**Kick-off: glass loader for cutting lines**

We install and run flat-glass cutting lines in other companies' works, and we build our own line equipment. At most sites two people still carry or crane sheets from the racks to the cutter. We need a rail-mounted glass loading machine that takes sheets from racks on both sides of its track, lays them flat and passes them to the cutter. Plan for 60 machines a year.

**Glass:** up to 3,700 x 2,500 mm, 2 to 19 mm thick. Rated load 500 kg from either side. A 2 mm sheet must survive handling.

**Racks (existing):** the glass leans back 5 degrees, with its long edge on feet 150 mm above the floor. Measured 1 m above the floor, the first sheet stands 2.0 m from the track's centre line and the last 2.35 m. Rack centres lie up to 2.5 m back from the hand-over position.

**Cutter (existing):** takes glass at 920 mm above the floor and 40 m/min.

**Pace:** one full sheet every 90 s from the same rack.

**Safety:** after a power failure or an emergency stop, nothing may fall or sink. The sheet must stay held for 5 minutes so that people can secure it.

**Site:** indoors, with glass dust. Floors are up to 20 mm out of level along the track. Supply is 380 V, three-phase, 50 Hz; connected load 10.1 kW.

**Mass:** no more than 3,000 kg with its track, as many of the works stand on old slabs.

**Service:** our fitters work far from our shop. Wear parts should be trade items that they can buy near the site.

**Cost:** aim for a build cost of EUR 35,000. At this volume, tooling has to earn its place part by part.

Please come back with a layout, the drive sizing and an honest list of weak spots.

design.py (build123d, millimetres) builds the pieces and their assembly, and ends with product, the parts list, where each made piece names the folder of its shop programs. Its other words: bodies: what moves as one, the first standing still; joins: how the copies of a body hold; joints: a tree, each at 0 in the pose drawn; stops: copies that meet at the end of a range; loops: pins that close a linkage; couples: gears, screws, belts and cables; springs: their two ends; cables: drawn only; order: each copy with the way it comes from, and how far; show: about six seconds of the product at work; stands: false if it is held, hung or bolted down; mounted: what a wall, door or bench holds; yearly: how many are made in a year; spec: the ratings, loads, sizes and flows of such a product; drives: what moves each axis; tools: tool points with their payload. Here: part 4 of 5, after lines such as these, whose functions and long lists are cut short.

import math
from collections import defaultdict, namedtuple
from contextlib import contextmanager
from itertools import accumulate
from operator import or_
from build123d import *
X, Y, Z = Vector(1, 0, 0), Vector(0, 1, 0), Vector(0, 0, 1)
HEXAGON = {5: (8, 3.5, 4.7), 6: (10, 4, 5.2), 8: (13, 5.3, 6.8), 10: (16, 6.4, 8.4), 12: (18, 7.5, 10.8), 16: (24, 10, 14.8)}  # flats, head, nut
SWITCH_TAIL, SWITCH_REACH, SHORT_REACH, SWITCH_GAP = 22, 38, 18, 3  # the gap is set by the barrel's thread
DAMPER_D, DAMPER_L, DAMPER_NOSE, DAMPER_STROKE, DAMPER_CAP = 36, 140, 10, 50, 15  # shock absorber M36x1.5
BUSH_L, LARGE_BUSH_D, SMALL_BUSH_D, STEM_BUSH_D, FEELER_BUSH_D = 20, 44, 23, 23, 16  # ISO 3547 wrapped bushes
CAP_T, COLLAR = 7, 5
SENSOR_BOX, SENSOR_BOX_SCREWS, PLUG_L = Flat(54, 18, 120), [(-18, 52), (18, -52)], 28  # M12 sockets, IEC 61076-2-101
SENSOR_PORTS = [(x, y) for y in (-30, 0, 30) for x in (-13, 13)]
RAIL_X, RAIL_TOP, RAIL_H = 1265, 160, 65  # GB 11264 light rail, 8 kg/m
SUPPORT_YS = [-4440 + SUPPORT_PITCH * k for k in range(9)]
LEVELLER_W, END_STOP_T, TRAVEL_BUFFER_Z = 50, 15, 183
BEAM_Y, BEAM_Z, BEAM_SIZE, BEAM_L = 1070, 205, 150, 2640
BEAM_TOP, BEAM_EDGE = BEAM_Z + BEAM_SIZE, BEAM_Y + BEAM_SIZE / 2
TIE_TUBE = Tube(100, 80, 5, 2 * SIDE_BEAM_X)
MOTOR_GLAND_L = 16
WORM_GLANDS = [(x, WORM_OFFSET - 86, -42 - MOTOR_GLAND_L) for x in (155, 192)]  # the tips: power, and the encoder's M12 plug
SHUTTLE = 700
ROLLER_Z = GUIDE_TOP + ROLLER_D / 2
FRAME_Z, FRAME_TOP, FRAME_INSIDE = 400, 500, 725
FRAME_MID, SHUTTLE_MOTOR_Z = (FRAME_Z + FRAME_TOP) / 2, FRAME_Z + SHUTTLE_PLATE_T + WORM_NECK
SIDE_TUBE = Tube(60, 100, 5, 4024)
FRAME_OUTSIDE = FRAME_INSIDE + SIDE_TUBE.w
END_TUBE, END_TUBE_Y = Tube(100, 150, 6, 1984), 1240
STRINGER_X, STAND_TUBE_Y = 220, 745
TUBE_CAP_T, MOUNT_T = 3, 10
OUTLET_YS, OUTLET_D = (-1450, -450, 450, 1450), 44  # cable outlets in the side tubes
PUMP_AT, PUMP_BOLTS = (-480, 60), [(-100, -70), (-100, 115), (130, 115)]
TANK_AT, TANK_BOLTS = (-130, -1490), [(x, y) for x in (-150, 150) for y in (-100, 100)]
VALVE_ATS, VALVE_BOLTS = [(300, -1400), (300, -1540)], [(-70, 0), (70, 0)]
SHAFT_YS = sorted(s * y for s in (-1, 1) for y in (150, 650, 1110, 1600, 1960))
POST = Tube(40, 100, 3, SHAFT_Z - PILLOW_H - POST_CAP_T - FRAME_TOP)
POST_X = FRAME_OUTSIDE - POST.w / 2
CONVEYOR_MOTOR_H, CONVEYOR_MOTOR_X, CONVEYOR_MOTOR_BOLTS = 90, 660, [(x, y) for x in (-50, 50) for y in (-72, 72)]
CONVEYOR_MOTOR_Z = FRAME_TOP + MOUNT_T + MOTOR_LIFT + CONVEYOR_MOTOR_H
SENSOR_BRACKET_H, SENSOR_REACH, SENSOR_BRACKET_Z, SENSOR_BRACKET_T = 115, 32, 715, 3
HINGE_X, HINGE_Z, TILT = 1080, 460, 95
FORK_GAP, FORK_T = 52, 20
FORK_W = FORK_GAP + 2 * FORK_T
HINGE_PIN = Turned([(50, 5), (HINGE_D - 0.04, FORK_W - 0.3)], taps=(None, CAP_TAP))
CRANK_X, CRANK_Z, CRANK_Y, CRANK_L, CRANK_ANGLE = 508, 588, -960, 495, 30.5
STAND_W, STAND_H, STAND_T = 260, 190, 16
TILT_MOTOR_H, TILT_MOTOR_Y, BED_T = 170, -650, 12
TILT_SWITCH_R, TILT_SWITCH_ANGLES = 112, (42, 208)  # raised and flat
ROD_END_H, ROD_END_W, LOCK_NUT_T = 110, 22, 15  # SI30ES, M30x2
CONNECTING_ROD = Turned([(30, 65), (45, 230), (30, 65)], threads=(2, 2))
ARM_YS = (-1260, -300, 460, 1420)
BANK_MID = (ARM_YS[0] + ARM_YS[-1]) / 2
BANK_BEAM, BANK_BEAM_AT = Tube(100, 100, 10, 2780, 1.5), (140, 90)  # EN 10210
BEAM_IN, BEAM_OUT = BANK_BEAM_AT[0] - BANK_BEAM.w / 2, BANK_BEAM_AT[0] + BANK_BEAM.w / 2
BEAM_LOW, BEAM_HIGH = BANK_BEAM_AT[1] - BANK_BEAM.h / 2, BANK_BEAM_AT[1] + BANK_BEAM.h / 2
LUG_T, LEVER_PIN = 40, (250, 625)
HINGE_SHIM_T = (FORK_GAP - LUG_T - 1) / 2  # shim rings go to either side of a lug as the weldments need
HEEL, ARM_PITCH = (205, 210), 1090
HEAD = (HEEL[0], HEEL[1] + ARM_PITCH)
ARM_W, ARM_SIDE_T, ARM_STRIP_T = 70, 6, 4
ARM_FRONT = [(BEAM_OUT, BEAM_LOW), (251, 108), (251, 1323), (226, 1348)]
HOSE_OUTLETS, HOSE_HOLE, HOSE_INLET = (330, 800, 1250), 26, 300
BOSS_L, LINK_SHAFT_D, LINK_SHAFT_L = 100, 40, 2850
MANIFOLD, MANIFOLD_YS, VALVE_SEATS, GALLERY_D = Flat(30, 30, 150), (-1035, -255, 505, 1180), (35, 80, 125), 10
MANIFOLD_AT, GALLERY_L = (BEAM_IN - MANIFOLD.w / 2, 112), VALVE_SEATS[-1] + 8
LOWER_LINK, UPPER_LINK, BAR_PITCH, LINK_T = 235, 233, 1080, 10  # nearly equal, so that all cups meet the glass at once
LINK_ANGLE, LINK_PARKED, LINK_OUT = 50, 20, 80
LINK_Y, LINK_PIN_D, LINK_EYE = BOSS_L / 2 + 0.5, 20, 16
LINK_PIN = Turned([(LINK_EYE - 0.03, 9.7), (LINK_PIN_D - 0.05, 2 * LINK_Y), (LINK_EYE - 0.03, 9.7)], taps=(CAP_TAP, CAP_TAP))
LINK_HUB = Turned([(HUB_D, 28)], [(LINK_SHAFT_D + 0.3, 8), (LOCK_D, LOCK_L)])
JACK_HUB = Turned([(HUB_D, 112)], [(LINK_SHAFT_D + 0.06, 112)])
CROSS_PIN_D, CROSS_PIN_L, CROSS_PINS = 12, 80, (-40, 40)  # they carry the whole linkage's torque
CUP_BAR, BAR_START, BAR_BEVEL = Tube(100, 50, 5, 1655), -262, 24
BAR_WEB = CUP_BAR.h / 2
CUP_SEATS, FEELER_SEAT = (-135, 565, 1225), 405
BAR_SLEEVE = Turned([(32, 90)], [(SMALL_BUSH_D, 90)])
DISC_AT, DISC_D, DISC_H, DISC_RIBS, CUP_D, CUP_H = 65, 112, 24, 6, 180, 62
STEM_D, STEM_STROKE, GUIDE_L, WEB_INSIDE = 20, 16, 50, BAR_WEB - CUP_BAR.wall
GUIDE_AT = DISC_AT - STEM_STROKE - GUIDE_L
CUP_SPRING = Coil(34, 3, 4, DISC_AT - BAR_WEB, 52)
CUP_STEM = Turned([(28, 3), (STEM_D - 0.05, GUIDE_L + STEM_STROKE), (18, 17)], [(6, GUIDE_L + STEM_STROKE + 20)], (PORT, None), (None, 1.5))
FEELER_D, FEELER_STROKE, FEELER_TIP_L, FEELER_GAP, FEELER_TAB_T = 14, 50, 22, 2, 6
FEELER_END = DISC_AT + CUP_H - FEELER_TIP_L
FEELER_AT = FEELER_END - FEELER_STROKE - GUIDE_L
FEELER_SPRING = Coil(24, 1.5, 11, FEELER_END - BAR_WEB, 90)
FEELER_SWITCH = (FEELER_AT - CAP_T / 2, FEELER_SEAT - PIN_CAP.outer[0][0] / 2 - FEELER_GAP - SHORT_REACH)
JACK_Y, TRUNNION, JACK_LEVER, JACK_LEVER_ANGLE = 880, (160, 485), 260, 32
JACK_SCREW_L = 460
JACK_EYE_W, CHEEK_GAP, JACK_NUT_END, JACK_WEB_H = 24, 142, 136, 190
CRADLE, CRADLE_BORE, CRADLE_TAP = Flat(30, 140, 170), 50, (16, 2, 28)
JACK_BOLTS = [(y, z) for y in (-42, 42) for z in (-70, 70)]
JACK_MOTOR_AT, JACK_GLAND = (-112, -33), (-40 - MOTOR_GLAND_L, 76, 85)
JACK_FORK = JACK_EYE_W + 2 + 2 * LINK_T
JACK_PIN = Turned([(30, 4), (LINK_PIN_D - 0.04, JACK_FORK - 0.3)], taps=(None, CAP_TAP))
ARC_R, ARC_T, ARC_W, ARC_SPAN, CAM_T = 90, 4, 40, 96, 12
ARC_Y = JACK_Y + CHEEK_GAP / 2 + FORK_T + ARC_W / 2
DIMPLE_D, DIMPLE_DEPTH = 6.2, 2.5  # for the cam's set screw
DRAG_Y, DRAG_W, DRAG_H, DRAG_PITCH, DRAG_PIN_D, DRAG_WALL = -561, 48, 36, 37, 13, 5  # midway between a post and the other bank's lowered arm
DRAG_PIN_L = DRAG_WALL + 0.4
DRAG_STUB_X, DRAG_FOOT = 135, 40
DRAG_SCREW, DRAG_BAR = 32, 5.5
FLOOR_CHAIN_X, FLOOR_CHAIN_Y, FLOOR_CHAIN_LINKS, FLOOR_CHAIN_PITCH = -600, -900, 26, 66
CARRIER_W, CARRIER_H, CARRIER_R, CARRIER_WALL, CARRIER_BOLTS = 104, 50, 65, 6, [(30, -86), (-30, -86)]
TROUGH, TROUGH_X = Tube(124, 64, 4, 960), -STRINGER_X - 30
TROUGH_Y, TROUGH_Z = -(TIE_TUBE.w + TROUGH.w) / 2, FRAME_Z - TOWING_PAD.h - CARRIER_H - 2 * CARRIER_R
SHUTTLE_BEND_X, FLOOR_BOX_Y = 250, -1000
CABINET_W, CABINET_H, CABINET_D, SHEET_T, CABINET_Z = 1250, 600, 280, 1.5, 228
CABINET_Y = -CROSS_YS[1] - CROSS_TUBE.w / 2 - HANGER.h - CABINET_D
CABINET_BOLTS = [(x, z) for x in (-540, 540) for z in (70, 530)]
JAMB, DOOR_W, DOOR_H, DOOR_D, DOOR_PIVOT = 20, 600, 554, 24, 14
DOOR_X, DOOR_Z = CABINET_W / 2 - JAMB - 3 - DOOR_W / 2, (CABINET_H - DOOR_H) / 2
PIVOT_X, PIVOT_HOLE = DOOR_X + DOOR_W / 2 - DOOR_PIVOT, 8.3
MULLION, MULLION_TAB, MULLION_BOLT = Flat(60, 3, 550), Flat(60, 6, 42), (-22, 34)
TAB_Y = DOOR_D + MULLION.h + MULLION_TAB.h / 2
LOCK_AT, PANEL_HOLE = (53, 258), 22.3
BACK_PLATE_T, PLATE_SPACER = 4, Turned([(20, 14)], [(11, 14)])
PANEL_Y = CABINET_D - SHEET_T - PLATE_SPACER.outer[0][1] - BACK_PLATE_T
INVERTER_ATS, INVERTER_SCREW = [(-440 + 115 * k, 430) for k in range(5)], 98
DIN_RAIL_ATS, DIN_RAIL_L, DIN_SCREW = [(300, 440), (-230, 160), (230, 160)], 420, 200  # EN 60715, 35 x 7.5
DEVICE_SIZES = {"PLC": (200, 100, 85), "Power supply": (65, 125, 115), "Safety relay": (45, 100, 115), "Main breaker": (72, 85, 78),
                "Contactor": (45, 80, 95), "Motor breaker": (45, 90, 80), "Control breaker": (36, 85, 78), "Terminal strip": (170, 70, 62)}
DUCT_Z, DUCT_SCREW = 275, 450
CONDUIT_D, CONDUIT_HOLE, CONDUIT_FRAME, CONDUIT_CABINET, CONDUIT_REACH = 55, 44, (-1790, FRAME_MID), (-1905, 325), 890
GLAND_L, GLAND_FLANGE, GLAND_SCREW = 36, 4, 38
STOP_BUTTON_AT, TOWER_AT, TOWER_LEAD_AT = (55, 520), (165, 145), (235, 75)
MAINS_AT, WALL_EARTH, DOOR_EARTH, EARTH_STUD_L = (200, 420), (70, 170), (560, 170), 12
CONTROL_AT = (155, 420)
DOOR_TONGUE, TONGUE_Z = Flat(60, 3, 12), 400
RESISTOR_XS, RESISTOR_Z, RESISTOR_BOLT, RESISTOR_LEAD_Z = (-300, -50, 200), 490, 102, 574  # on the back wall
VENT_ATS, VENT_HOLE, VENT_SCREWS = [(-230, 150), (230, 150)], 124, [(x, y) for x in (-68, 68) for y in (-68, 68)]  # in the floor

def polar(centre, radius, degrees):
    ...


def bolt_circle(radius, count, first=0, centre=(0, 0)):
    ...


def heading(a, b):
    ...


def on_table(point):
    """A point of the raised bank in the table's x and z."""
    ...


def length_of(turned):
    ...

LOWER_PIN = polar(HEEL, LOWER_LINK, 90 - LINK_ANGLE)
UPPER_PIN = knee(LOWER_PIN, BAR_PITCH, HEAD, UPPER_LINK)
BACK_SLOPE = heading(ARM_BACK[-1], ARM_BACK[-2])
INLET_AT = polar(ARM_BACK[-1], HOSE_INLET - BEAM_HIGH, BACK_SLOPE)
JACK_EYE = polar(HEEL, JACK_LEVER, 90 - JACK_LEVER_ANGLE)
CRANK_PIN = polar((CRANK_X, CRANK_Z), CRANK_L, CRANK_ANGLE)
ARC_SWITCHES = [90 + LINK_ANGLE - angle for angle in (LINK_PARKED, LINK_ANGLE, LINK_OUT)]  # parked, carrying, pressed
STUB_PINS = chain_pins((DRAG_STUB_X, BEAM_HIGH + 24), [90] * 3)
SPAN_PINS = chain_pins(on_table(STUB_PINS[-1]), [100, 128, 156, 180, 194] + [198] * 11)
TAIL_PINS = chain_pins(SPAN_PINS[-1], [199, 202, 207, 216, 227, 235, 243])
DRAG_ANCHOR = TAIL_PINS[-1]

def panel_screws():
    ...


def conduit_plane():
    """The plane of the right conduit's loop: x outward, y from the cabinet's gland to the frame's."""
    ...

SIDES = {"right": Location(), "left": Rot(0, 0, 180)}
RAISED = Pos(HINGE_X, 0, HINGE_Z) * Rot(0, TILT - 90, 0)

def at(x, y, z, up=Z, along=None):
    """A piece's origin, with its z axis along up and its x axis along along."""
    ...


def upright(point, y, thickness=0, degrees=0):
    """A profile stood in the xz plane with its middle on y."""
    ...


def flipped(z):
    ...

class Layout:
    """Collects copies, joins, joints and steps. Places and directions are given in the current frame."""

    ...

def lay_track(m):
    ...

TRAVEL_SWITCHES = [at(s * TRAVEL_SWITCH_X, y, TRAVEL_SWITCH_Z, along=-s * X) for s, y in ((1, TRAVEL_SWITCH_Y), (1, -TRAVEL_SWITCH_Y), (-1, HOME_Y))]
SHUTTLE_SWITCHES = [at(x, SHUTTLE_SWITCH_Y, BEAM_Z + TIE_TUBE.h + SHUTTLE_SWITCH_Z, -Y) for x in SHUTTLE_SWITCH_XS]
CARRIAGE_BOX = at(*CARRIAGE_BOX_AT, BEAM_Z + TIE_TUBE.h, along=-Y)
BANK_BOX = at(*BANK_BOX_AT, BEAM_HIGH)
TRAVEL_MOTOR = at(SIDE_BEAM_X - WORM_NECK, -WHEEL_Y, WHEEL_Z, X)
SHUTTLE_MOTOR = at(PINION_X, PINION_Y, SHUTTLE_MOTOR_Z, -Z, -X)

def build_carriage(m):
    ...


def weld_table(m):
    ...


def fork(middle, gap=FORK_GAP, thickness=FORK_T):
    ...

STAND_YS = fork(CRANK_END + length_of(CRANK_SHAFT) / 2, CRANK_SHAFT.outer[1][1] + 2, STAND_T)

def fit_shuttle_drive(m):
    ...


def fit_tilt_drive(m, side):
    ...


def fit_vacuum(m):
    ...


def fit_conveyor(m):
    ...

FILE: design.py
def weld_bank(m, side):
    start = BANK_MID + BANK_BEAM.length / 2
    beam = m.fit("Bank beam", upright(BANK_BEAM_AT, start))
    for s in (-1, 1):
        m.fit("Bank beam cap", at(BANK_BEAM_AT[0], BANK_MID + s * BANK_BEAM.length / 2, BANK_BEAM_AT[1], s * Y), weld=beam)
    bushed = []
    for number, y in enumerate(ARM_YS, 1):
        with m.group(f"{side} arm {number}", X, 200):
            near, far = (upright((0, 0), v, ARM_SIDE_T) for v in fork(y, ARM_W - 2 * ARM_SIDE_T, ARM_SIDE_T))
            sides = [m.fit("Arm side", near, weld=beam)]
            strips = [m.fit(piece, at(0, y, 0), Y, 100, weld=sides) for piece in ("Arm front", "Arm back")]
            sides.append(m.fit("Arm side", far, Y, weld=[beam, *strips]))
            for piece, point, bush in (("Heel boss", HEEL, "Large bush"), ("Head boss", HEAD, "Small bush")):
                place = upright(point, y, BOSS_L)
                bushed.append((bush, place, BOSS_L, m.fit(piece, place, travel=120, weld=sides)))
    for s in (-1, 1):
        place = upright((0, 0), s * END_TUBE_Y, LUG_T)
        bushed.append(("Large bush", place, LUG_T, m.fit("Hinge lug", place, -X, weld=beam)))
    for y in fork(CRANK_Y):
        m.fit("Tilt lever", upright((0, 0), y, FORK_T), X, 120, weld=beam)
    cheek_ys = fork(JACK_Y, CHEEK_GAP)
    cheeks = [m.fit("Jack cheek", upright((0, 0), y, FORK_T), X, 120, weld=beam) for y in cheek_ys]
    m.fit("Switch arc", upright(HEEL, ARC_Y), Y, weld=cheeks[1])
    m.fit("Jack web", at(BEAM_IN + 40, JACK_Y, BEAM_HIGH, X), -X, weld=[beam, *cheeks])
    manifolds = [upright(MANIFOLD_AT, y) for y in MANIFOLD_YS]
    for place in manifolds:
        m.fit("Manifold", place, -X, weld=beam)
    for seat in bushed:
        m.bushes(*seat)
    for y, cheek in zip(cheek_ys, cheeks):
        m.fit("Large bush", upright(HEEL, y, BUSH_L), travel=25, press=cheek)
    for y in ARM_YS:
        m.fit("Arm grommet", at(INLET_AT[0], y, INLET_AT[1], -X.rotate(Axis.Y, 90 - BACK_SLOPE), Y), travel=10)
        for z in HOSE_OUTLETS:
            m.fit("Hose grommet", at(ARM_FRONT[1][0], y, z, X), travel=10)
    for angle in ARC_SWITCHES:
        m.fit("Short switch", upright(HEEL, ARC_Y, 0, angle) * at(ARC_R + ARC_T, 0, 0, X), travel=25)
    m.bolted("Sensor box", BANK_BOX, "Cap screw M4x25", SENSOR_BOX_SCREWS, SENSOR_BOX.h)
    for place in manifolds:
        m.fit("Elbow", place * at(0, 0, 0, -Z, Y), travel=10)
        for z in VALVE_SEATS:
            seat = place * at(0, MANIFOLD.h / 2, z, Y)
            m.unit([("Ball valve", seat), ("Valve handle", seat)], Z, 20)


def bar_frame(y):
    return Pos(LOWER_PIN[0], y, LOWER_PIN[1]) * Rot(0, 90 - heading(LOWER_PIN, UPPER_PIN), 0)


def build_cup_bar(m, feeler):
    bar = m.fit("Feeler bar" if feeler else "Cup bar", Location())
    sleeves = [m.fit("Bar sleeve", upright((0, z), 0, length_of(BAR_SLEEVE)), -X, weld=bar) for z in (0, BAR_PITCH)]
    seats = [at(GUIDE_AT, 0, z, X, -Z if z > 0 else Z) for z in CUP_SEATS]
    guides = [m.fit("Stem guide", seat, -X, weld=bar) for seat in seats]
    if feeler:
        fit_feeler(m, bar)
    for z, sleeve in zip((0, BAR_PITCH), sleeves):
        m.bushes("Small bush", upright((0, z), 0, CUP_BAR.w), CUP_BAR.w, sleeve)
    for number, (z, seat, guide) in enumerate(zip(CUP_SEATS, seats, guides), 1):
        body, head, cup = f"{m.body} stem {number}", CUP_STEM.outer[0][1], seat * Pos(0, 0, DISC_AT - GUIDE_AT)
        m.bushes("Stem bush", seat, GUIDE_L, guide)
        stem = m.fit("Cup stem", seat * Pos(0, 0, -head), -X, 100, body)
        spring = m.fit("Cup spring", at(BAR_WEB, 0, z, X))
        with m.group(f"cup {len(m.places['Cup disc']) + 1}", X, 30, body):
            back = m.fit("Cup disc", cup)
            m.fit("Suction cup", cup, overmould=back)
        m.fit("Elbow", seat * flipped(-head), travel=30, body=body)
        m.plunger(body, z, STEM_STROKE, guide, (stem, back), spring, CUP_SPRING)


def fit_feeler(m, bar):
    body, seat, switch = f"{m.body} feeler", at(FEELER_AT, 0, FEELER_SEAT, X), at(FEELER_SWITCH[0], 0, FEELER_SWITCH[1])
    guide = m.fit("Feeler guide", seat, -X, weld=bar)
    m.fit("Feeler tab", switch, -X, weld=bar)
    m.bushes("Feeler bush", seat, GUIDE_L, guide)
    with m.group(body, -X, 140, body):
        m.fit("Feeler", seat)
        m.cap("Pin cap", seat * flipped(0))
    spring = m.fit("Feeler spring", at(BAR_WEB, 0, FEELER_SEAT, X), travel=100)
    tip = m.fit("Feeler tip", at(FEELER_END, 0, FEELER_SEAT, X), body=body)
    m.fit("Short switch", switch * flipped(0))
    m.plunger(body, FEELER_SEAT, FEELER_STROKE, guide, (m.names("Pin cap")[-1], tip), spring, FEELER_SPRING)


def fit_linkage(m, side):
    bank, rocker = m.body, f"{side} link shaft"
    m.joint(f"{side} cups", bank, rocker, upright(HEEL, 0), Y, range=[LINK_PARKED - LINK_ANGLE, LINK_OUT - LINK_ANGLE])
    locks = []
    for number, y in enumerate(ARM_YS, 1):
        bar, upper = f"{side} cup bar {number}", f"{side} upper link {number}"
        m.wheel(bar, rocker, upright(LOWER_PIN, y), Y)
        m.wheel(upper, bank, upright(HEAD, y), Y)
        m.loop(upper, bar, upright(UPPER_PIN, y))
        with m.on(bar, bar_frame(y)), m.group(bar, X):
            build_cup_bar(m, y in ARM_YS[1:3])
        pins = ((HEAD, upper), (UPPER_PIN, upper), (LOWER_PIN, rocker))
        for point, body in pins:
            m.fit("Link pin", upright(point, y, length_of(LINK_PIN)), travel=120, body=body)
        for v, out in zip(fork(y, 2 * LINK_Y, LINK_T), (-Y, Y)):
            m.fit("Upper link", upright(HEAD, v, LINK_T, heading(HEAD, UPPER_PIN)), out, 20, upper)
            with m.group(f"lower link {len(m.places['Lower link']) + 1}", out, 20, rocker):
                place = at(HEEL[0], y + out.Y * LINK_Y, HEEL[1], out)
                hub = m.fit("Link hub", place)
                m.fit("Lower link", upright(HEEL, v, LINK_T, 90 - LINK_ANGLE), -out, weld=hub)
                locks.append(m.fit("Locking assembly", place * Pos(0, 0, LINK_HUB.inner[0][1]), clamp=hub))
            for point, body in pins:
                m.cap("Pin cap", at(point[0], v + out.Y * LINK_T / 2, point[1], out), body)
    with m.group(f"{side} jack lever", X, 200, rocker):
        hub = m.fit("Jack hub", upright(HEEL, JACK_Y, length_of(JACK_HUB)))
        for v, out in zip(fork(JACK_Y, JACK_EYE_W + 2, LINK_T), (-Y, Y)):
            m.fit("Jack lever", upright(HEEL, v, LINK_T, 90 - JACK_LEVER_ANGLE), out, weld=hub)
    with m.on(rocker):
        m.fit("Switch cam", upright(HEEL, ARC_Y, CAM_T), Y)
        shaft = m.fit("Link shaft", upright(HEEL, BANK_MID), travel=LINK_SHAFT_L + 20, clamp=locks)
        for y in CROSS_PINS:
            m.fit("Cross pin", at(HEEL[0], JACK_Y + y, HEEL[1], X), travel=100, press=[hub, shaft])
        m.screw("Set screw M6x8", at(HEEL[0], ARC_Y, HEEL[1] - LINK_SHAFT_D / 2 + DIMPLE_DEPTH - 8, -Z))


def jack_frame():
    return Pos(TRUNNION[0], JACK_Y, TRUNNION[1]) * Rot(0, -heading(TRUNNION, JACK_EYE), 0)


def fit_jack(m, side):
    bank, jack, screw, rocker = m.body, f"{side} jack", f"{side} jack screw", f"{side} link shaft"
    place = jack_frame()
    along, motor = Plane(place).x_dir, place * Pos(*JACK_MOTOR_AT, 82)
    m.wheel(jack, bank, place, Y)
    m.joint(screw, jack, screw, place, along, "slide")
    m.loop(screw, rocker, upright(JACK_EYE, JACK_Y))
    with m.group(jack, -along, 300, jack):
        unit = m.unit([("Jack housing", place), ("Jack screw", place * Pos(math.dist(TRUNNION, JACK_EYE), 0, 0), screw),
                       ("Jack motor", motor), ("Jack motor cowl", motor * Pos(0, 0, 142))], Z)
        m.fit("Jack cradle", place, along, 250)
        m.screw("Bolt M10x45", *[place * at(CRADLE.w / 2, *p, X) for p in JACK_BOLTS])
        # Ten past the working stroke the cap lands on the nut, so the screw cannot run out.
        m.cap("End cap", place * at(math.dist(TRUNNION, JACK_EYE) - JACK_SCREW_L, 0, 0, -X), screw)
    for s in (-1, 1):
        m.fit("Trunnion screw", at(TRUNNION[0], JACK_Y + s * (CRADLE.h / 2 + 25), TRUNNION[1], s * Y), body=jack)
    m.fit("Jack pin", upright(JACK_EYE, JACK_Y + JACK_FORK / 2 + JACK_PIN.outer[0][1]), Y, body=rocker)
    m.cap("Pin cap", upright(JACK_EYE, JACK_Y - JACK_FORK / 2), rocker)
    # 0.75 kW, 6:1, Tr30x6, 23% efficient: 7.4 kN at 23 mm/s on an arm of 220 to 260 mm
    m.drives.append({"joint": f"{side} cups", "by": unit[:2], "rated": 1620, "peak": 3000, "speed": 5, "brake": True})


def pin_fork(m, piece, point, y, body, out=-Y):
    m.fit(piece, at(point[0], y + out.Y * (FORK_W / 2 + HINGE_PIN.outer[0][1]), point[1], -out), out, 100, body)
    m.cap("Shaft cap", at(point[0], y - out.Y * FORK_W / 2, point[1], -out), body)


def fit_bank(m, side):
    bank, crank, link = f"{side} bank", f"{side} crank", f"{side} rod"
    m.joint(f"{side} tilt", "table", bank, RAISED, Y, range=[-TILT, 0])
    with m.group(bank, Z, 600, bank), m.on(frame=RAISED):
        weld_bank(m, side)
        fit_linkage(m, side)
        fit_jack(m, side)
    for out in (-Y, Y):
        for y in fork(out.Y * END_TUBE_Y, LUG_T, HINGE_SHIM_T):
            m.fit("Hinge shim", upright((HINGE_X, HINGE_Z), y, HINGE_SHIM_T), Z, 100, "table")
        pin_fork(m, "Hinge pin", (HINGE_X, HINGE_Z), out.Y * END_TUBE_Y, "table", out)
    eyes = ((CRANK_PIN, crank), (on_table(LEVER_PIN), bank))
    m.wheel(link, crank, upright(CRANK_PIN, CRANK_Y), Y)
    m.loop(link, bank, upright(eyes[1][0], CRANK_Y))
    way = X.rotate(Axis.Y, -heading(CRANK_PIN, eyes[1][0]))
    with m.group(link, way.cross(Y), 150, link):
        start = (math.dist(CRANK_PIN, eyes[1][0]) - length_of(CONNECTING_ROD)) / 2
        m.fit("Connecting rod", at(CRANK_PIN[0], CRANK_Y, CRANK_PIN[1], way, Y.cross(way)) * Pos(0, 0, start))
        for (point, body), inward in zip(eyes, (way, -way)):
            place = at(point[0], CRANK_Y, point[1], inward, Y.cross(inward))
            m.fit("Lock nut M30", place * Pos(0, 0, ROD_END_H), -inward, 70)
            m.unit([("Rod end", place), ("Rod end ball", upright(point, CRANK_Y, ROD_END_W), body)], -inward, 60)
    for point, body in eyes:
        for s in (-1, 1):
            m.fit("Rod spacer", at(point[0], CRANK_Y + s * ROD_END_W / 2, point[1], s * Y), way.cross(Y), 100, body)
        pin_fork(m, "Rod pin", point, CRANK_Y, body, Y)


def fit_drag_chain(m, side):
    bank, span, tail = f"{side} bank", f"{side} drag span", f"{side} drag tail"
    plane = Pos(0, DRAG_Y, 0)
    pins = [(on_table(p), bank) for p in STUB_PINS] + [(p, span) for p in SPAN_PINS[1:]] + [(p, tail) for p in TAIL_PINS[1:-1]] + [(DRAG_ANCHOR, "table")]
    m.unit([("Drag chain stub", RAISED * plane, bank), ("Drag chain span", plane, span), ("Drag chain tail", plane, tail),
            ("Drag chain anchor", at(DRAG_ANCHOR[0], DRAG_Y, DRAG_ANCHOR[1]))]
           + [("Drag chain pin", upright(p, y), body) for p, body in pins for y in fork(DRAG_Y, DRAG_W - 2 * DRAG_WALL, DRAG_PIN_L)], Z, 100)
    m.then(Y * 5, Z * 300)
    m.screw("Bolt M6x12", at(DRAG_ANCHOR[0] - DRAG_SCREW, DRAG_Y, DRAG_ANCHOR[1] - DRAG_FOOT + 4))
    m.screw("Bolt M6x12", RAISED * at(DRAG_STUB_X + DRAG_SCREW, DRAG_Y, BEAM_HIGH + 4), body=bank)
    m.wheel(tail, "table", upright(DRAG_ANCHOR, DRAG_Y), Y)
    m.wheel(span, tail, upright(TAIL_PINS[0], DRAG_Y), Y)
    m.loop(span, bank, upright(SPAN_PINS[0], DRAG_Y))


# rail, piece and the middle of each device along it
RAIL_DEVICES = [(0, "Power supply", -150), (0, "PLC", -5), (0, "Safety relay", 122), (0, "Control breaker", 167), (1, "Main breaker", -145),
                *[(1, "Contactor", -75 + 48 * k) for k in range(6)], (2, "Contactor", -160),
                *[(2, "Motor breaker", -112 + 48 * k) for k in range(3)], (2, "Terminal strip", 100)]


def build_cabinet(m):
    half = CABINET_W / 2
    shell = m.fit("Cabinet shell", Location())
    walls = [m.fit("Right wall", at(half - SHEET_T, 0, 0, X), weld=shell), m.fit("Left wall", at(-half, 0, 0, X), -X, weld=shell)]
    for z, up in ((SHEET_T, Z), (CABINET_H - SHEET_T, -Z)):
        m.fit("Mullion tab", at(0, TAB_Y, z - SHEET_T * up.Z, up), weld=shell)
        for s in (-1, 1):
            m.fit("Door block", at(s * PIVOT_X, DOOR_PIVOT, z, up), weld=shell)
    for s, wall in zip((1, -1), walls):
        m.fit("Earth stud", at(s * (half - SHEET_T), *WALL_EARTH, -s * X), weld=wall)
    m.fit("Door frame", at(0, SHEET_T, CABINET_H / 2, -Y), weld=[shell, *walls])
    for x in RESISTOR_XS:
        place = at(x, CABINET_D, RESISTOR_Z, Y, -X)
        m.bolted("Braking resistor", place, "Bolt M5x12", bolt_circle(RESISTOR_BOLT, 2), 2)
        for p in bolt_circle(RESISTOR_BOLT, 2):
            m.fit("Nut M5", place * Pos(*p) * flipped(-SHEET_T), travel=CABINET_D)
        m.fit("Roof grommet", at(x, CABINET_D, RESISTOR_LEAD_Z, Y), travel=10)
    # The fan keeps the cabinet under a slight pressure, so that dust stays out of the gaps round the doors.
    for piece, point in zip(("Filter fan", "Outlet filter"), VENT_ATS):
        m.fit(piece, at(*point, 0), -Z)
        for p in VENT_SCREWS:
            m.screw("Cap screw M5x12", at(*point, 0) * Pos(*p) * flipped(-4))
            m.fit("Nut M5", at(*point, SHEET_T) * Pos(*p), travel=50)
            m.then(Y * -CABINET_D)


def equip_cabinet(m):
    panel = at(0, PANEL_Y, 0, -Y)
    for x, z in CABINET_BOLTS:
        m.fit("Plate spacer", at(x, CABINET_D - SHEET_T, z, -Y))
    m.fit("Back plate", panel * Pos(0, 0, -BACK_PLATE_T), travel=CABINET_D)
    m.screw("Bolt M10x30", *[panel * Pos(*p) for p in CABINET_BOLTS])
    for p in INVERTER_ATS:
        m.fit("Inverter", panel * Pos(*p))
    rails = [m.fit("DIN rail", panel * Pos(*p)) for p in DIN_RAIL_ATS]
    m.fit("Wire duct", panel * Pos(0, DUCT_Z))
    m.screw("Cap screw M4x8", *[panel * Pos(*p, 1) for p in panel_screws()])
    for rail, piece, x in RAIL_DEVICES:
        m.fit(piece, panel * Pos(*DIN_RAIL_ATS[rail]) * Pos(x, 0), travel=20, snap=rails[rail])
    for piece, point in (("Stop button", STOP_BUTTON_AT), ("Mains gland", MAINS_AT), ("Mains gland", CONTROL_AT)):
        place = at(-CABINET_W / 2, *point, -X)
        m.fit(piece, place)
        m.fit("Panel nut M22", place * flipped(-SHEET_T), travel=45)
    m.fit("Roof grommet", at(*TOWER_LEAD_AT, CABINET_H), travel=10)
    foot = at(*TOWER_AT, CABINET_H)
    m.unit([("Tower base", foot)] + [(f"{colour} lens", foot * at(-178 - 62 * k, 0, 34.5, -X)) for k, colour in enumerate(("Red", "Green", "Yellow"))], Z, 20)
    m.screw("Bolt M5x12", foot * Pos(0, 0, 3))
    m.fit("Nut M5", foot * flipped(-SHEET_T), travel=15)
    for s in (-1, 1):
        gland = at(s * CABINET_W / 2, CONDUIT_CABINET[0] - CABINET_Y, CONDUIT_CABINET[1] - CABINET_Z, s * X)
        m.fit("Conduit gland", gland, travel=20)
        for p in bolt_circle(GLAND_SCREW, 2):
            m.screw("Cap screw M5x12", gland * Pos(*p, GLAND_FLANGE))
            m.fit("Nut M5", gland * Pos(*p) * flipped(-SHEET_T), travel=30)
            m.then(Y * -CABINET_D)


def hang_doors(m):
    for s, side in zip((1, -1), SIDES):
        body = f"{side} door"
        with m.group(body, -Y, 100, body):
            leaf = m.fit(body.capitalize(), at(s * DOOR_X, 0, CABINET_H / 2, Y, s * X))
            m.fit("Earth stud", at(s * DOOR_EARTH[0], SHEET_T, DOOR_EARTH[1], Y), weld=leaf)
            if s > 0:
                lock = at(LOCK_AT[0], 0, LOCK_AT[1], -Y)
                m.unit([("Lock case", lock), ("Lock barrel", lock, "lock")], -Y, 40)
                m.fit("Panel nut M22", lock * flipped(-SHEET_T), travel=40)
                with m.group("mullion", Y, 60, "table"):  # goes in with the locked door, as the cam lies behind it
                    m.fit("Mullion", at(0, DOOR_D + MULLION.h / 2, (CABINET_H - MULLION.length) / 2))
                    seat = at(MULLION_BOLT[0], DOOR_D, CABINET_H / 2, -Y)
                    catch = m.fit("Door catch", seat)
                    m.fit("Nut M5", seat * flipped(-MULLION.h))
                cam = lock * Pos(0, 0, -DOOR_D - MULLION.h - 3)
                m.fit("Lock cam", cam, Y, 10, "lock")
                m.screw("Pan screw M5x8", cam * flipped(0), body="lock")
            else:
                m.fit("Door tongue", at(DOOR_W / 2 - DOOR_X, DOOR_D - DOOR_TONGUE.h / 2 - 0.5, TONGUE_Z, X, Z), weld=leaf)
        if s > 0:
            m.screw("Bolt M5x12", *[at(MULLION_BOLT[0], DOOR_D, z, -Y) for z in (MULLION_BOLT[1], CABINET_H - MULLION_BOLT[1])])
        else:  # tongue first, and then swung in
            m.steps[-1] = {"put": ["@" + body], "turn": {"at": m.point((DOOR_TONGUE.length, DOOR_D, 0)), "axis": [0, 0, 1], "angle": 4.5},
                           "path": [[-9.5, -0.5, 0], [0, -100, 0]]}
        for z, up in ((DOOR_Z + SHEET_T + 0.3, Z), (DOOR_Z + DOOR_H - SHEET_T - 0.3, -Z)):
            m.fit("Door pivot", at(s * PIVOT_X, DOOR_PIVOT, z, up), travel=20)
        m.joint(body, "table", body, (s * PIVOT_X, DOOR_PIVOT, DOOR_Z), s * Z, range=[0, 101],
                **({"after": {"lock": 90}} if s > 0 else {"after": {"lock": 90, "right door": 90}, "holds_by": [catch, leaf]}))
        m.stops.append({"joint": body, "at": 0, "between": [leaf, "Mullion-1"]})
    m.joint("lock", "right door", "lock", lock, Y, holds_by=["Lock barrel-1", "Lock case-1"])


def fit_conduits(m):
    for s, cabinet_gland in zip((-1, 1), m.names("Conduit gland")):
        place = at(s * FRAME_OUTSIDE, *CONDUIT_FRAME, s * X)
        for y in OUTLET_YS:
            m.fit("Duct grommet", at(s * FRAME_INSIDE, y, FRAME_MID, -s * X), travel=10)
        gland = m.fit("Conduit gland", place)
        m.screw("Cap screw M5x12", *[place * Pos(*p, GLAND_FLANGE) for p in bolt_circle(GLAND_SCREW, 2)])
        m.lay("Conduit", conduit_plane()[0].location * Rot(0, 90 - 90 * s, 0), "threaded", clamp=[gland, cabinet_gland])


POWER, SIGNAL, HOSE = 9, 4, 10
DUCT_LANES = {POWER: [(0, 0)] + bolt_circle(10, 6), SIGNAL: bolt_circle(18, 14)}


def device(piece, number=0, dx=0, end=-1):
    """The lower or upper terminals of a device in the cabinet, and the way that a wire leaves them."""
    if piece == "Inverter":
        (x, z), half = INVERTER_ATS[number], 88
    else:
        rail, _, along = [entry for entry in RAIL_DEVICES if entry[1] == piece][number]
        x, z, half = DIN_RAIL_ATS[rail][0] + along, DIN_RAIL_ATS[rail][1], DEVICE_SIZES[piece][1] / 2
    return "table", (x + dx, CABINET_Y + PANEL_Y - 22, CABINET_Z + z + end * half), Z * end


def socket(box, port):
    return (box * Pos(*SENSOR_PORTS[port], SENSOR_BOX.h + PLUG_L)).position


def trunk_gland(box):
    return (box * Pos(0, -SENSOR_BOX.length / 2 - PLUG_L, SENSOR_BOX.h / 2)).position


def backward(route):
    return [(body, point, -way) for body, point, way in route[::-1]]


def from_cabinet(m, d, source, outlet, *onward):
    """A cable through a conduit and along the side tube to an outlet (x, y), and on from there."""
    x, y, _ = m.point((*outlet, 0))
    s, (plane, bend) = math.copysign(1, x), conduit_plane()
    a, b = DUCT_LANES[d][m.lanes[s, d]]
    m.lanes[s, d] += 1
    source = source or device("Terminal strip", dx=s * 5 * m.lanes[s, d])

    def looped(u, v, way):
        return "table", plane.origin + X * s * u + plane.y_dir * v + plane.z_dir * b, way

    u, _, w = source[1]
    drop = [("table", (u, CABINET_Y + 140, w - 30), -Y - Z)] if w > CABINET_Z + DUCT_Z else []
    route = [source, *drop, ("table", (u + s * 90, CABINET_Y + 110 + a, CABINET_Z + 75 + b), s * X),
             looped(CABINET_W / 2 - 20, -bend - a, s * X), looped(CONDUIT_REACH, -bend - a, s * X), looped(CONDUIT_REACH + bend + a, 0, plane.y_dir),
             looped(CONDUIT_REACH, bend + a, -s * X), looped(FRAME_OUTSIDE + 5, bend + a, -s * X)]
    lane = s * (FRAME_INSIDE + SIDE_TUBE.w / 2 + a)
    route += [("table", (lane, v, FRAME_MID + b), Y) for v in (CONDUIT_FRAME[0] + 55, y - 45)]
    route.append(("table", (s * (FRAME_INSIDE + SIDE_TUBE.wall), y + a, FRAME_MID + b), -s * X))
    route.append(("table", (s * (FRAME_INSIDE - 8), y + a, FRAME_MID + b), -s * X))
    route += [(body, m.point(point), Vector(m.way(way))) for body, point, way in onward]
    with m.on(frame=m.frame.inverse()):
        m.cable(d, *route)

def through_drag_chain(side, across, out):
    """Points of one lane from the table to the top of the bank's beam."""
    def lane(body, pins, k):
        way = heading(pins[min(k + 1, len(pins) - 1)], pins[k - 1])
        x, z = polar(pins[k], out, way + 90)
        return body, (x, DRAG_Y + across, z), X.rotate(Axis.Y, -way)

    return ([("table", (DRAG_ANCHOR[0] - 60, DRAG_Y + across, DRAG_ANCHOR[1] - 20 + out), X)] + [lane(f"{side} drag tail", TAIL_PINS, k) for k in (6, 4, 2)]
            + [lane(f"{side} drag span", SPAN_PINS, k) for k in (14, 6, 4, 3, 2, 1)] + [lane(f"{side} bank", [on_table(p) for p in STUB_PINS], 2)])


def bank_lines(m, side):
    bank = f"{side} bank"

    def raised(route):
        return [(body, (RAISED * Pos(*point)).position, way.rotate(Axis.Y, TILT - 90)) for body, point, way in route]

    def along_beam(y, u, w):
        way = Y if y > DRAG_Y else -Y
        return [(bank, (u + 12, DRAG_Y, min(w, 157) + 22), -X - Z), (bank, (u, DRAG_Y + way.Y * 50, w), way), (bank, (u, y - way.Y * 70, w), way)]

    def up_arm(number, dy, du, outlet, *on_bar):
        y, front = ARM_YS[number - 1], ARM_FRONT[1][0]
        inside = [(bank, (190 + du, y + dy, HOSE_INLET + 80), Z), (bank, (200 + du, y + dy, outlet - 60), Z)] if outlet > 2 * HOSE_INLET else []
        return ([(bank, (120, y + dy, HOSE_INLET + du), X), *inside, (bank, (front + 4, y, outlet - 0.7 * du), X)]
                + [(f"{side} cup bar {number}{part}", (bar_frame(y) * Pos(*point)).position, way) for part, point, way in on_bar])

    def from_box(port, y, w):
        """A sensor's lead from its plug, and along the beam to y."""
        plug, way = socket(BANK_BOX, port), Y if y > BANK_MID else -Y
        return [(bank, plug, Z), (bank, (92, plug.Y + way.Y * 70, w), way), (bank, (92, y - way.Y * 70, w), way)]

    lanes = [(across, out) for out in (-6.2, 6.2) for across in (-12.5, 0, 12.5)]  # two rows of three, with a fifth of free room
    elbow = GUIDE_AT - CUP_STEM.outer[0][1] - 14
    valve = VALVE_ATS[side == "left"]
    bight = [("", (-28, 20, 10), Z - Y + X * 0.5), ("", (-25, -30, -10), -Z)]  # in the channel; the soft PU hose pays it out as the cups advance
    for number, start in enumerate(MANIFOLD_YS, 1):
        tails = ([*bight, (" stem 1", (elbow, 0, CUP_SEATS[0] + 22), -Z)], [(" stem 2", (elbow, 0, CUP_SEATS[1] - 22), Z)],
                 [("", (-26, 0, BAR_PITCH - 25), Z + X * 0.2), (" stem 3", (elbow, 0, CUP_SEATS[2] - 22), Z)])
        for k, (seat, outlet, tail) in enumerate(zip(VALVE_SEATS, HOSE_OUTLETS, tails)):
            m.cable(HOSE, *raised([(bank, (MANIFOLD_AT[0], start - seat, MANIFOLD_AT[1] + MANIFOLD.h / 2 + 54), Z), *up_arm(number, 11 * (k - 1), 0, outlet, *tail)]))
        step = 11 * number
        if side == "right":
            feed = [((valve[0] + 55, valve[1] - 28 + step, 440), X), ((680 + step, -1180, 512), Y), ((680 + step, -700, 512), Y), ((430, -650 + step, 495), -X)]
        else:
            feed = [((55 - valve[0], -valve[1] - 28 + step, 440), X), ((-195 + step / 2, 1420, 470), -Y), ((100, 1180 - step, 512), X),
                    ((190 + step, 1000, 508), -Y), ((190 + step, -400, 508), -Y)]
        m.cable(HOSE, *[("table", *p) for p in feed], *through_drag_chain(side, *lanes[number - 1]),
                *raised([*along_beam(start + 14, 100, 146 + 11 * max(number - 2, 0)), (bank, (MANIFOLD_AT[0], start + 14, MANIFOLD_AT[1] + 22), -Z)]))
    outlet = (FRAME_INSIDE, OUTLET_YS[1])
    motor = Plane(jack_frame() * Pos(*JACK_MOTOR_AT, 82))
    gland = [(f"{side} jack", motor.from_local_coords(point), way) for point, way in (((-85, 115, 70), -Y), (JACK_GLAND, motor.x_dir))]
    from_cabinet(m, POWER, device("Contactor", 2 if side == "right" else 4), outlet, *through_drag_chain(side, *lanes[4]),
                 *raised([*along_beam(ARC_Y + 60, 92, 146), (bank, (100, ARC_Y + 50, 300), Z), (bank, (100, ARC_Y + 40, 480), Z - X * 0.4), *gland]))
    trunk = trunk_gland(BANK_BOX)
    from_cabinet(m, POWER, None, outlet, *through_drag_chain(side, *lanes[5]), *raised([*along_beam(trunk.Y - 110, 92, 180), (bank, trunk, Y)]))
    x, z = FEELER_SWITCH
    for port, number in ((0, 2), (4, 3)):
        m.cable(SIGNAL, *raised([*from_box(port, ARM_YS[number - 1], 190),
                                 *up_arm(number, 0, 11, HOSE_OUTLETS[1], ("", (x - 25, -20, z - 115), X + Y), ("", (x, 0, z - SWITCH_TAIL), Z))]))
    for k, angle in enumerate(ARC_SWITCHES):
        u, w = polar(HEEL, ARC_R + ARC_T + SWITCH_TAIL, angle)
        m.cable(SIGNAL, *raised([*from_box(2 * k + 1, ARC_Y + 50, 175 + 5 * k), (bank, (110, ARC_Y + 25, 340), Z + X), (bank, (u, ARC_Y, w), -X.rotate(Axis.Y, -angle))]))


def carriage_lines(m):
    """Through the shuttle's drag chain to the carriage, and on through the floor chain."""
    low, top, mouth = TROUGH_Z + CARRIER_H / 2, BEAM_Z + TIE_TUBE.h, -CARRIER_BOLTS[0][1]
    high, floor, far = low + 2 * CARRIER_R, CARRIER_H / 2, FLOOR_CHAIN_Y + FLOOR_CHAIN_LINKS * FLOOR_CHAIN_PITCH

    def shuttle_loop(across, out=0, x=-STRINGER_X - 40):
        y = TROUGH_Y + across
        return [("table", (x, y, high + out), X), ("table", (SHUTTLE_BEND_X, y, high + out), X),
                ("carriage", (SHUTTLE_BEND_X, y, low - out), -X), ("carriage", (x, y, low - out), -X)]

    def floor_loop(across, out=0, y=-20):
        x, z = FLOOR_CHAIN_X + across, floor + 2 * CARRIER_R + out
        return [("carriage", (x, y, z), Y), ("carriage", (x, far, z), Y), ("track", (x, far, floor - out), -Y)]

    def to_carriage(d, source, across, *onward):
        from_cabinet(m, d, source, (-FRAME_INSIDE, OUTLET_YS[1]), ("table", (-520, TROUGH_Y + across - 60, high + 20), X + Y), *shuttle_loop(across),
                     *[("carriage", *p) for p in onward])

    for across in (5 - CARRIER_W / 2, CARRIER_W / 2 - 5):
        for out in (-20, -10, 0, 10, 20):
            m.cable(10, *shuttle_loop(across, out, mouth - STRINGER_X), finish="black plastic")
            m.cable(10, *floor_loop(across, out, mouth), finish="black plastic")
    for s, frame, lanes in zip((1, -1), SIDES.values(), ((-36, -28), (14, 22))):
        ends = [((frame * TRAVEL_MOTOR * Pos(*tip)).position, s * X) for tip in WORM_GLANDS]
        for d, source, across, end in zip((POWER, SIGNAL), (device("Inverter", 4, 20 * s), None), lanes, ends):
            y = TROUGH_Y + across if s < 0 else TROUGH_Y - 110 - across
            run = [((TROUGH_X - 40, y, low), X), ((760, y, low), X)] if s > 0 else [((-760, y, low), -X), ((across - 900, 0, BEAM_Z - 12), Y)]
            to_carriage(d, source, across, *run, end)
    trunk = trunk_gland(CARRIAGE_BOX)
    to_carriage(POWER, None, 32, ((trunk.X + 20, TROUGH_Y + 32, top - 10), Z - X), ((trunk.X - 32, -45, trunk.Z + 8), Y), (trunk, X))
    for port, switch in zip((2, 4, 0, 3, 5, 1), SHUTTLE_SWITCHES + TRAVEL_SWITCHES):
        plug, tail = socket(CARRIAGE_BOX, port), (switch * Pos(0, 0, SWITCH_TAIL)).position
        way, lane = X if tail.X > plug.X else -X, (-TIE_TUBE.w / 2 + 4, top + 4 + 4 * port)
        route = [(plug, Z), ((plug.X + way.X * 110, *lane), way), ((tail.X - way.X * 60, *lane), way)]
        if switch in TRAVEL_SWITCHES:
            along = Y if tail.Y > 0 else -Y
            route += [((tail.X, along.Y * 140, lane[1]), along), ((tail.X, tail.Y - along.Y * 50, tail.Z + 50), along)]
        m.cable(SIGNAL, *[("carriage", *p) for p in route], ("carriage", tail, -Plane(switch).z_dir))
    # Mains, 4 x 4 mm2, and control: TPE chain cables that may bend to five diameters.
    for d, source, (y, z), across, s in ((12, device("Main breaker"), MAINS_AT, -16, -1), (12, device("Terminal strip", dx=-80), CONTROL_AT, 0, 1)):
        y, z, x = CABINET_Y + y, CABINET_Z + z, 19 + 7 * s - FRAME_INSIDE
        m.cable(d, source, *[("table", (u, y, CABINET_Z + 62), -X) for u in (source[1][0] - 60, -460)], ("table", (-520, y, 400), Z),
                *[("table", (u - CABINET_W / 2, y, z), -X) for u in (25, -45)],
                ("table", (-755, y, 580), -Z), *[("table", (x, v, FRAME_TOP + 10), Y) for v in (-1700, -900)], ("table", (-620, -480 + 20 * s, high + 30), Y),
                *shuttle_loop(across), ("carriage", (-480, TROUGH_Y + across - 20, low - 30), -X - Z * 0.4),
                ("carriage", (FLOOR_CHAIN_X + 20 * s, -80, floor + 2 * CARRIER_R), Y), *floor_loop(20 * s),
                ("track", (FLOOR_CHAIN_X + 20 * s, FLOOR_BOX_Y, floor), -Y))


def run_cables(m):
    wall = CABINET_W / 2
    for number, (side, frame) in enumerate(SIDES.items()):
        with m.on(frame=frame):
            bank_lines(m, side)
            from_cabinet(m, POWER, device("Inverter", number), (-FRAME_INSIDE, OUTLET_YS[1]), ("table", (-300, -400, 515), X + Y),
                         ("table", (-112, TILT_MOTOR_Y + 230 + MOTOR_GLAND_L, 529), -Y))
            for angle in TILT_SWITCH_ANGLES:
                x, z = polar((CRANK_X, CRANK_Z), TILT_SWITCH_R, angle)
                from_cabinet(m, SIGNAL, None, (FRAME_INSIDE, OUTLET_YS[1]), ("table", (x + 30, -600, 440), -Y), ("table", (x, STAND_YS[1] + STAND_T / 2 + SWITCH_TAIL, z), -Y))
    from_cabinet(m, POWER, device("Inverter", 2), (FRAME_INSIDE, OUTLET_YS[2]), ("table", (560, 240, 490), -Y),
                 ("table", (CONVEYOR_MOTOR_X - 155, 48 + MOTOR_GLAND_L, CONVEYOR_MOTOR_Z + 95), -Y))
    for d, source, tip in zip((POWER, SIGNAL), (device("Inverter", 3), None), WORM_GLANDS):
        end = (SHUTTLE_MOTOR * Pos(*tip)).position
        from_cabinet(m, d, source, (FRAME_INSIDE, OUTLET_YS[3]), ("table", (end.X, 1350, 530), Z - Y), ("table", (end.X, 1200, 635), -Y), ("table", end, -Z))
    from_cabinet(m, POWER, device("Contactor", 6), (-FRAME_INSIDE, OUTLET_YS[2]), ("table", (-580, 240, 540), Z - Y),
                 ("table", (PUMP_AT[0] - 78, PUMP_AT[1] + 80 + MOTOR_GLAND_L, FRAME_TOP + MOUNT_T + 180), -Y))
    for s in (-1, 1):
        x, y = s * POST_X, SHAFT_YS[3] - POST.h / 2 - SENSOR_REACH
        from_cabinet(m, SIGNAL, None, (x, OUTLET_YS[1]), ("table", (s * 695, -530, 520), Z - Y), ("table", (s * 715, y, 590), Z), ("table", (x, y, 690), Z),
                     ("table", (x, y, SENSOR_BRACKET_Z + SENSOR_BRACKET_H - 48), Z))
    for x, y in VALVE_ATS:
        from_cabinet(m, SIGNAL, None, (FRAME_INSIDE, OUTLET_YS[0]), ("table", (x + 51, y, 490), -X))
        m.cable(16, ("table", (TANK_AT[0] + 268, TANK_AT[1], 499), X), ("table", (x - 55, y, 455), X))
    m.cable(20, ("table", (PUMP_AT[0] + 186, PUMP_AT[1] + 35, 722), X), ("table", (-200, 30, 620), -Z), ("table", (-330, -95, 520), -X),
            ("table", (-590, -105, 515), -X), ("table", (-680, -260, 515), -Y), ("table", (-680, -1300, 515), -Y), ("table", (TANK_AT[0] - 268, TANK_AT[1], 499), X))
    carriage_lines(m)
    for number, x in zip((0, 1, 4), RESISTOR_XS):
        back, z = CABINET_Y + CABINET_D, CABINET_Z + RESISTOR_LEAD_Z
        m.cable(7, device("Inverter", number, 30, 1), *[("table", (x, back + y, z), Y) for y in (-25, 3)], ("table", (x, back + 22, CABINET_Z + RESISTOR_Z + 30), -Z))
    x, y = VENT_ATS[0][0] + VENT_HOLE / 2 - 2, CABINET_Y + VENT_ATS[0][1] + 50
    m.cable(4, device("Terminal strip", dx=-70), *[("table", (u, y + 25, CABINET_Z + 70), -X) for u in (200, x + 120)], ("table", (x, y, CABINET_Z + 30), -X))
    links = [(("Main breaker", 0, 0, 1), ("Contactor", 0, 0, 1)), (("Contactor", 0), ("Contactor", 1)), (("Main breaker", 0, 20, 1), ("Control breaker",)),
             (("Control breaker", 0, 0, 1), ("Power supply", 0, -20, 1)), (("Power supply", 0, 0, 1), ("PLC", 0, -80, 1)),
             (("Power supply",), ("Terminal strip", 0, 60, 1)), (("Main breaker", 0, -20, 1), ("Motor breaker", 0, 0, 1)),
             (("Motor breaker",), ("Contactor", 6, 12)), (("PLC", 0, 80, 1), ("Safety relay", 0, 0, 1)), (("PLC",), ("Terminal strip", 0, 0, 1))]
    for k in range(2):
        links += [(("Safety relay", 0, 12 * k), ("Contactor", k, -12, 1)), (("Contactor", 1, 0, 1), ("Motor breaker", k + 1, 0, 1)),
                  (("Motor breaker", k + 1), ("Contactor", 3 + 2 * k)), (("Contactor", 2 + 2 * k, 0, 1), ("Contactor", 3 + 2 * k, 0, 1))]
    links += [(("PLC", 0, 12 * k), ("Contactor", k, 14, 1)) for k in range(2, 7)]
    links += [pair for k in range(5) for pair in ((("Contactor", 1, 12, 1), ("Inverter", k, -36)), (("PLC", 0, -30 - 12 * k), ("Inverter", k, 36)))]
    for start, end in links:
        ends = [device(*start), *backward([device(*end)])]
        (_, a, way), (_, b, arrival) = ends
        along = X if b[0] > a[0] else -X
        if abs(a[2] - b[2]) < 30:
            middle = [("table", ((a[0] + b[0]) / 2, a[1] - 10, a[2] + 28 * way.Z), along)]
        else:
            lead = min(50, abs(a[0] - b[0]) / 4) * along.X
            first, last = (Vector(x, a[1] - 62, CABINET_Z + DUCT_Z + 38 * side) for x, side in ((a[0] + lead, -way.Z), (b[0] - lead, arrival.Z)))
            middle = [("table", point, last - first) for point in (first, last)]
        m.cable(6, ends[0], *middle, ends[1], finish="blue plastic")
    earth = "#8fbf1f plastic"
    frame_bolt = (CABINET_BOLTS[2][0], CABINET_Y + PANEL_Y - HEXAGON[10][1], CABINET_Z + CABINET_BOLTS[2][1])
    m.cable(4, device("Terminal strip", dx=80), ("table", frame_bolt, X + Y), finish=earth)
    for s, side in zip((1, -1), SIDES):
        stud = (s * (wall - SHEET_T - EARTH_STUD_L), CABINET_Y + WALL_EARTH[0], CABINET_Z + WALL_EARTH[1])
        m.cable(4, device("Terminal strip", dx=s * 75), ("table", (330 + s * 140, stud[1] + 40, stud[2] - 50), s * X), ("table", stud, s * X), finish=earth)
        sag = ("table", (s * (DOOR_EARTH[0] + 5), stud[1] - 15, stud[2] - 60), -s * X - Y)  # slack for the door's swing
        m.cable(4, ("table", stud, -s * X), sag, (f"{side} door", (s * DOOR_EARTH[0], CABINET_Y + SHEET_T + EARTH_STUD_L, CABINET_Z + DOOR_EARTH[1]), -Y), finish=earth)
    button = (40 - CABINET_W / 2, CABINET_Y + STOP_BUTTON_AT[0], CABINET_Z + STOP_BUTTON_AT[1])
    roof = CABINET_Z + CABINET_H
    m.cable(6, device("Safety relay", 0, 12, 1), ("table", (300, button[1], roof - 35), -X), ("table", (-490, button[1], roof - 40), -X), ("table", button, -X))
    m.cable(5, device("PLC", 0, 0, 1), *[("table", (TOWER_LEAD_AT[0], CABINET_Y + TOWER_LEAD_AT[1], roof + z), Z) for z in (-10, 5)],
            ("table", (TOWER_AT[0] - 20, CABINET_Y + TOWER_AT[1], roof + 34), -X), finish="white plastic")


def lay_out():
    m = Layout()
    stop = DAMPER_NOSE + DAMPER_STROKE + BEAM_EDGE - LEVELLER_W / 2
    travel = [SUPPORT_YS[0] + stop, SUPPORT_YS[-1] - stop]
    m.joint("travel", "track", "carriage", (0, 0, RAIL_TOP), Y, "slide", range=travel, lifts_off=True)
    m.joint("shuttle", "carriage", "table", (0, 0, ROLLER_Z), X, "slide", range=[-SHUTTLE, SHUTTLE])
    m.stops += [{"joint": "travel", "at": travel[0], "between": ["Buffer pad-1", "Absorber plunger-1"]},
                {"joint": "travel", "at": travel[1], "between": ["Buffer pad-3", "Absorber plunger-2"]}]
    lay_track(m)
    with m.group("carriage", Z, 300, "carriage"):
        build_carriage(m)
    with m.on("table"):
        with m.group("table", -X, 2400):
            weld_table(m)
        fit_shuttle_drive(m)
        for side, frame in SIDES.items():
            with m.on(frame=frame):
                fit_tilt_drive(m, side)
        fit_vacuum(m)
        with m.on(frame=Pos(0, CABINET_Y, CABINET_Z)):
            with m.group("cabinet", -Y, 350):
                build_cabinet(m)
            equip_cabinet(m)
            hang_doors(m)
        fit_conduits(m)
        fit_conveyor(m)
        for side, frame in SIDES.items():
            with m.on(frame=frame):
                fit_bank(m, side)
                fit_drag_chain(m, side)
    run_cables(m)
    return m


# ---- Materials, finishes and what is bought

GREY, ORANGE, SLATE, BLACK, ZINC, BRIGHT = "#cbccc6 paint", "#ff7410 paint", "#3d434e paint", "blackened steel", "zinc steel", "steel"
S235, S355, C45, ALLOY, DC01 = "mild steel S235", "structural steel S355", "steel C45", "alloy steel 42CrMo4", "steel DC01"
MADE = [
    (S235, ZINC, "Sole plate, Lock cam, Back plate, Limit cam, Home cam"),
    (S355, ZINC, "Levelling plate, End stop"),
    (S235, GREY, "Beam filler, Side beam, Side beam wall, Tie tube, Buffer bracket, Switch tab, Side tube cap, End tube cap, Post, Post cap, Motor bed, Stand rib, "
                 "Stand strip, Guide block, Shuttle plate, Striker, Pump plate, Conveyor plate, Service tray, Chain shelf, Idler boss, Cabinet hanger, "
                 "Cabinet leg, Cabinet foot, Striker pad, Switch bracket, Beam rib, Chain trough, Towing pad, Guide hanger, Tension block"),
    (S355, GREY, "Beam flange, Rack flange, Beam web, End tube, Side tube, Cross tube, Middle tube, Long stringer, Short stringer, Stand tube, "
                 "Hinge plate, Outer stand, Inner stand, Roller pin, Crank shaft, Crank web, Crank flange, Bearing housing, Track flange, Buffer pad"),
    (S355, "#2e2f31 paint", "Guide bar, Chain guide"),
    (S235, BLACK, "Jack cradle, Wheel spacer, Switch cam"),
    (C45, BLACK, "Plate wheel, Rod pin, Hinge pin, Shaft cap, Cup stem, Feeler"),
    (C45, BRIGHT, "Guiding wheel, Floating wheel, Shuttle roller, Conveyor shaft, Idle shaft"),
    (DC01, ZINC, "Housing shim"),
    (ALLOY, BRIGHT, "Idle axle, Drive axle, Link shaft"),
    (ALLOY, BLACK, "Pinion"),
    (C45, ZINC, "Axle sleeve, Rod spacer, Pin cap, Sprocket cap, Link pin, Jack pin, Plate spacer, Axle ring, End cap"),
    (C45, ORANGE, "Connecting rod"),
    (S235, ORANGE, "Sensor bracket, Bank beam cap, Arm front, Arm back, Manifold, Switch arc, Cup bar, Feeler bar, Bar sleeve, Stem guide, "
                   "Feeler guide, Feeler tab, Jack web"),
    (S355, ORANGE, "Bank beam, Hinge lug, Tilt lever, Jack cheek, Arm side, Heel boss, Head boss, Lower link, Jack lever, Upper link, Link hub, Jack hub"),
    (DC01, SLATE, "Cabinet shell, Right wall, Left wall, Door frame, Left door, Right door"),
    (S235, SLATE, "Door block, Mullion, Mullion tab, Door tongue"),
    ("spring steel", BLACK, "Cup spring, Feeler spring"),
    ("aluminium A356", "aluminium", "Cup disc"),
    ("rubber NBR", "black rubber", "Suction cup"),
    ("TPU", "#2c2c2e plastic", "Conveyor wheel, End wheel"),
]


def thread(d, pitch, start, end, male=False):
    return {"male": male, "d": d, "pitch": pitch, "from": list(start), "to": list(end)}


def axial(d, pitch, z0, z1, male=False):
    return thread(d, pitch, (0, 0, z0), (0, 0, z1), male)


def collar_thread(bore, d, length):
    return [thread(6, 1, (bore / 2, 0, length - COLLAR), (d / 2, 0, length - COLLAR))]


def bought(name, finish, material="steel", grams=None, threads=None, **words):
    return {"bought": name, "finish": finish, "material": material, **({"grams": grams} if grams else {}), **({"threads": threads} if threads else {}), **words}
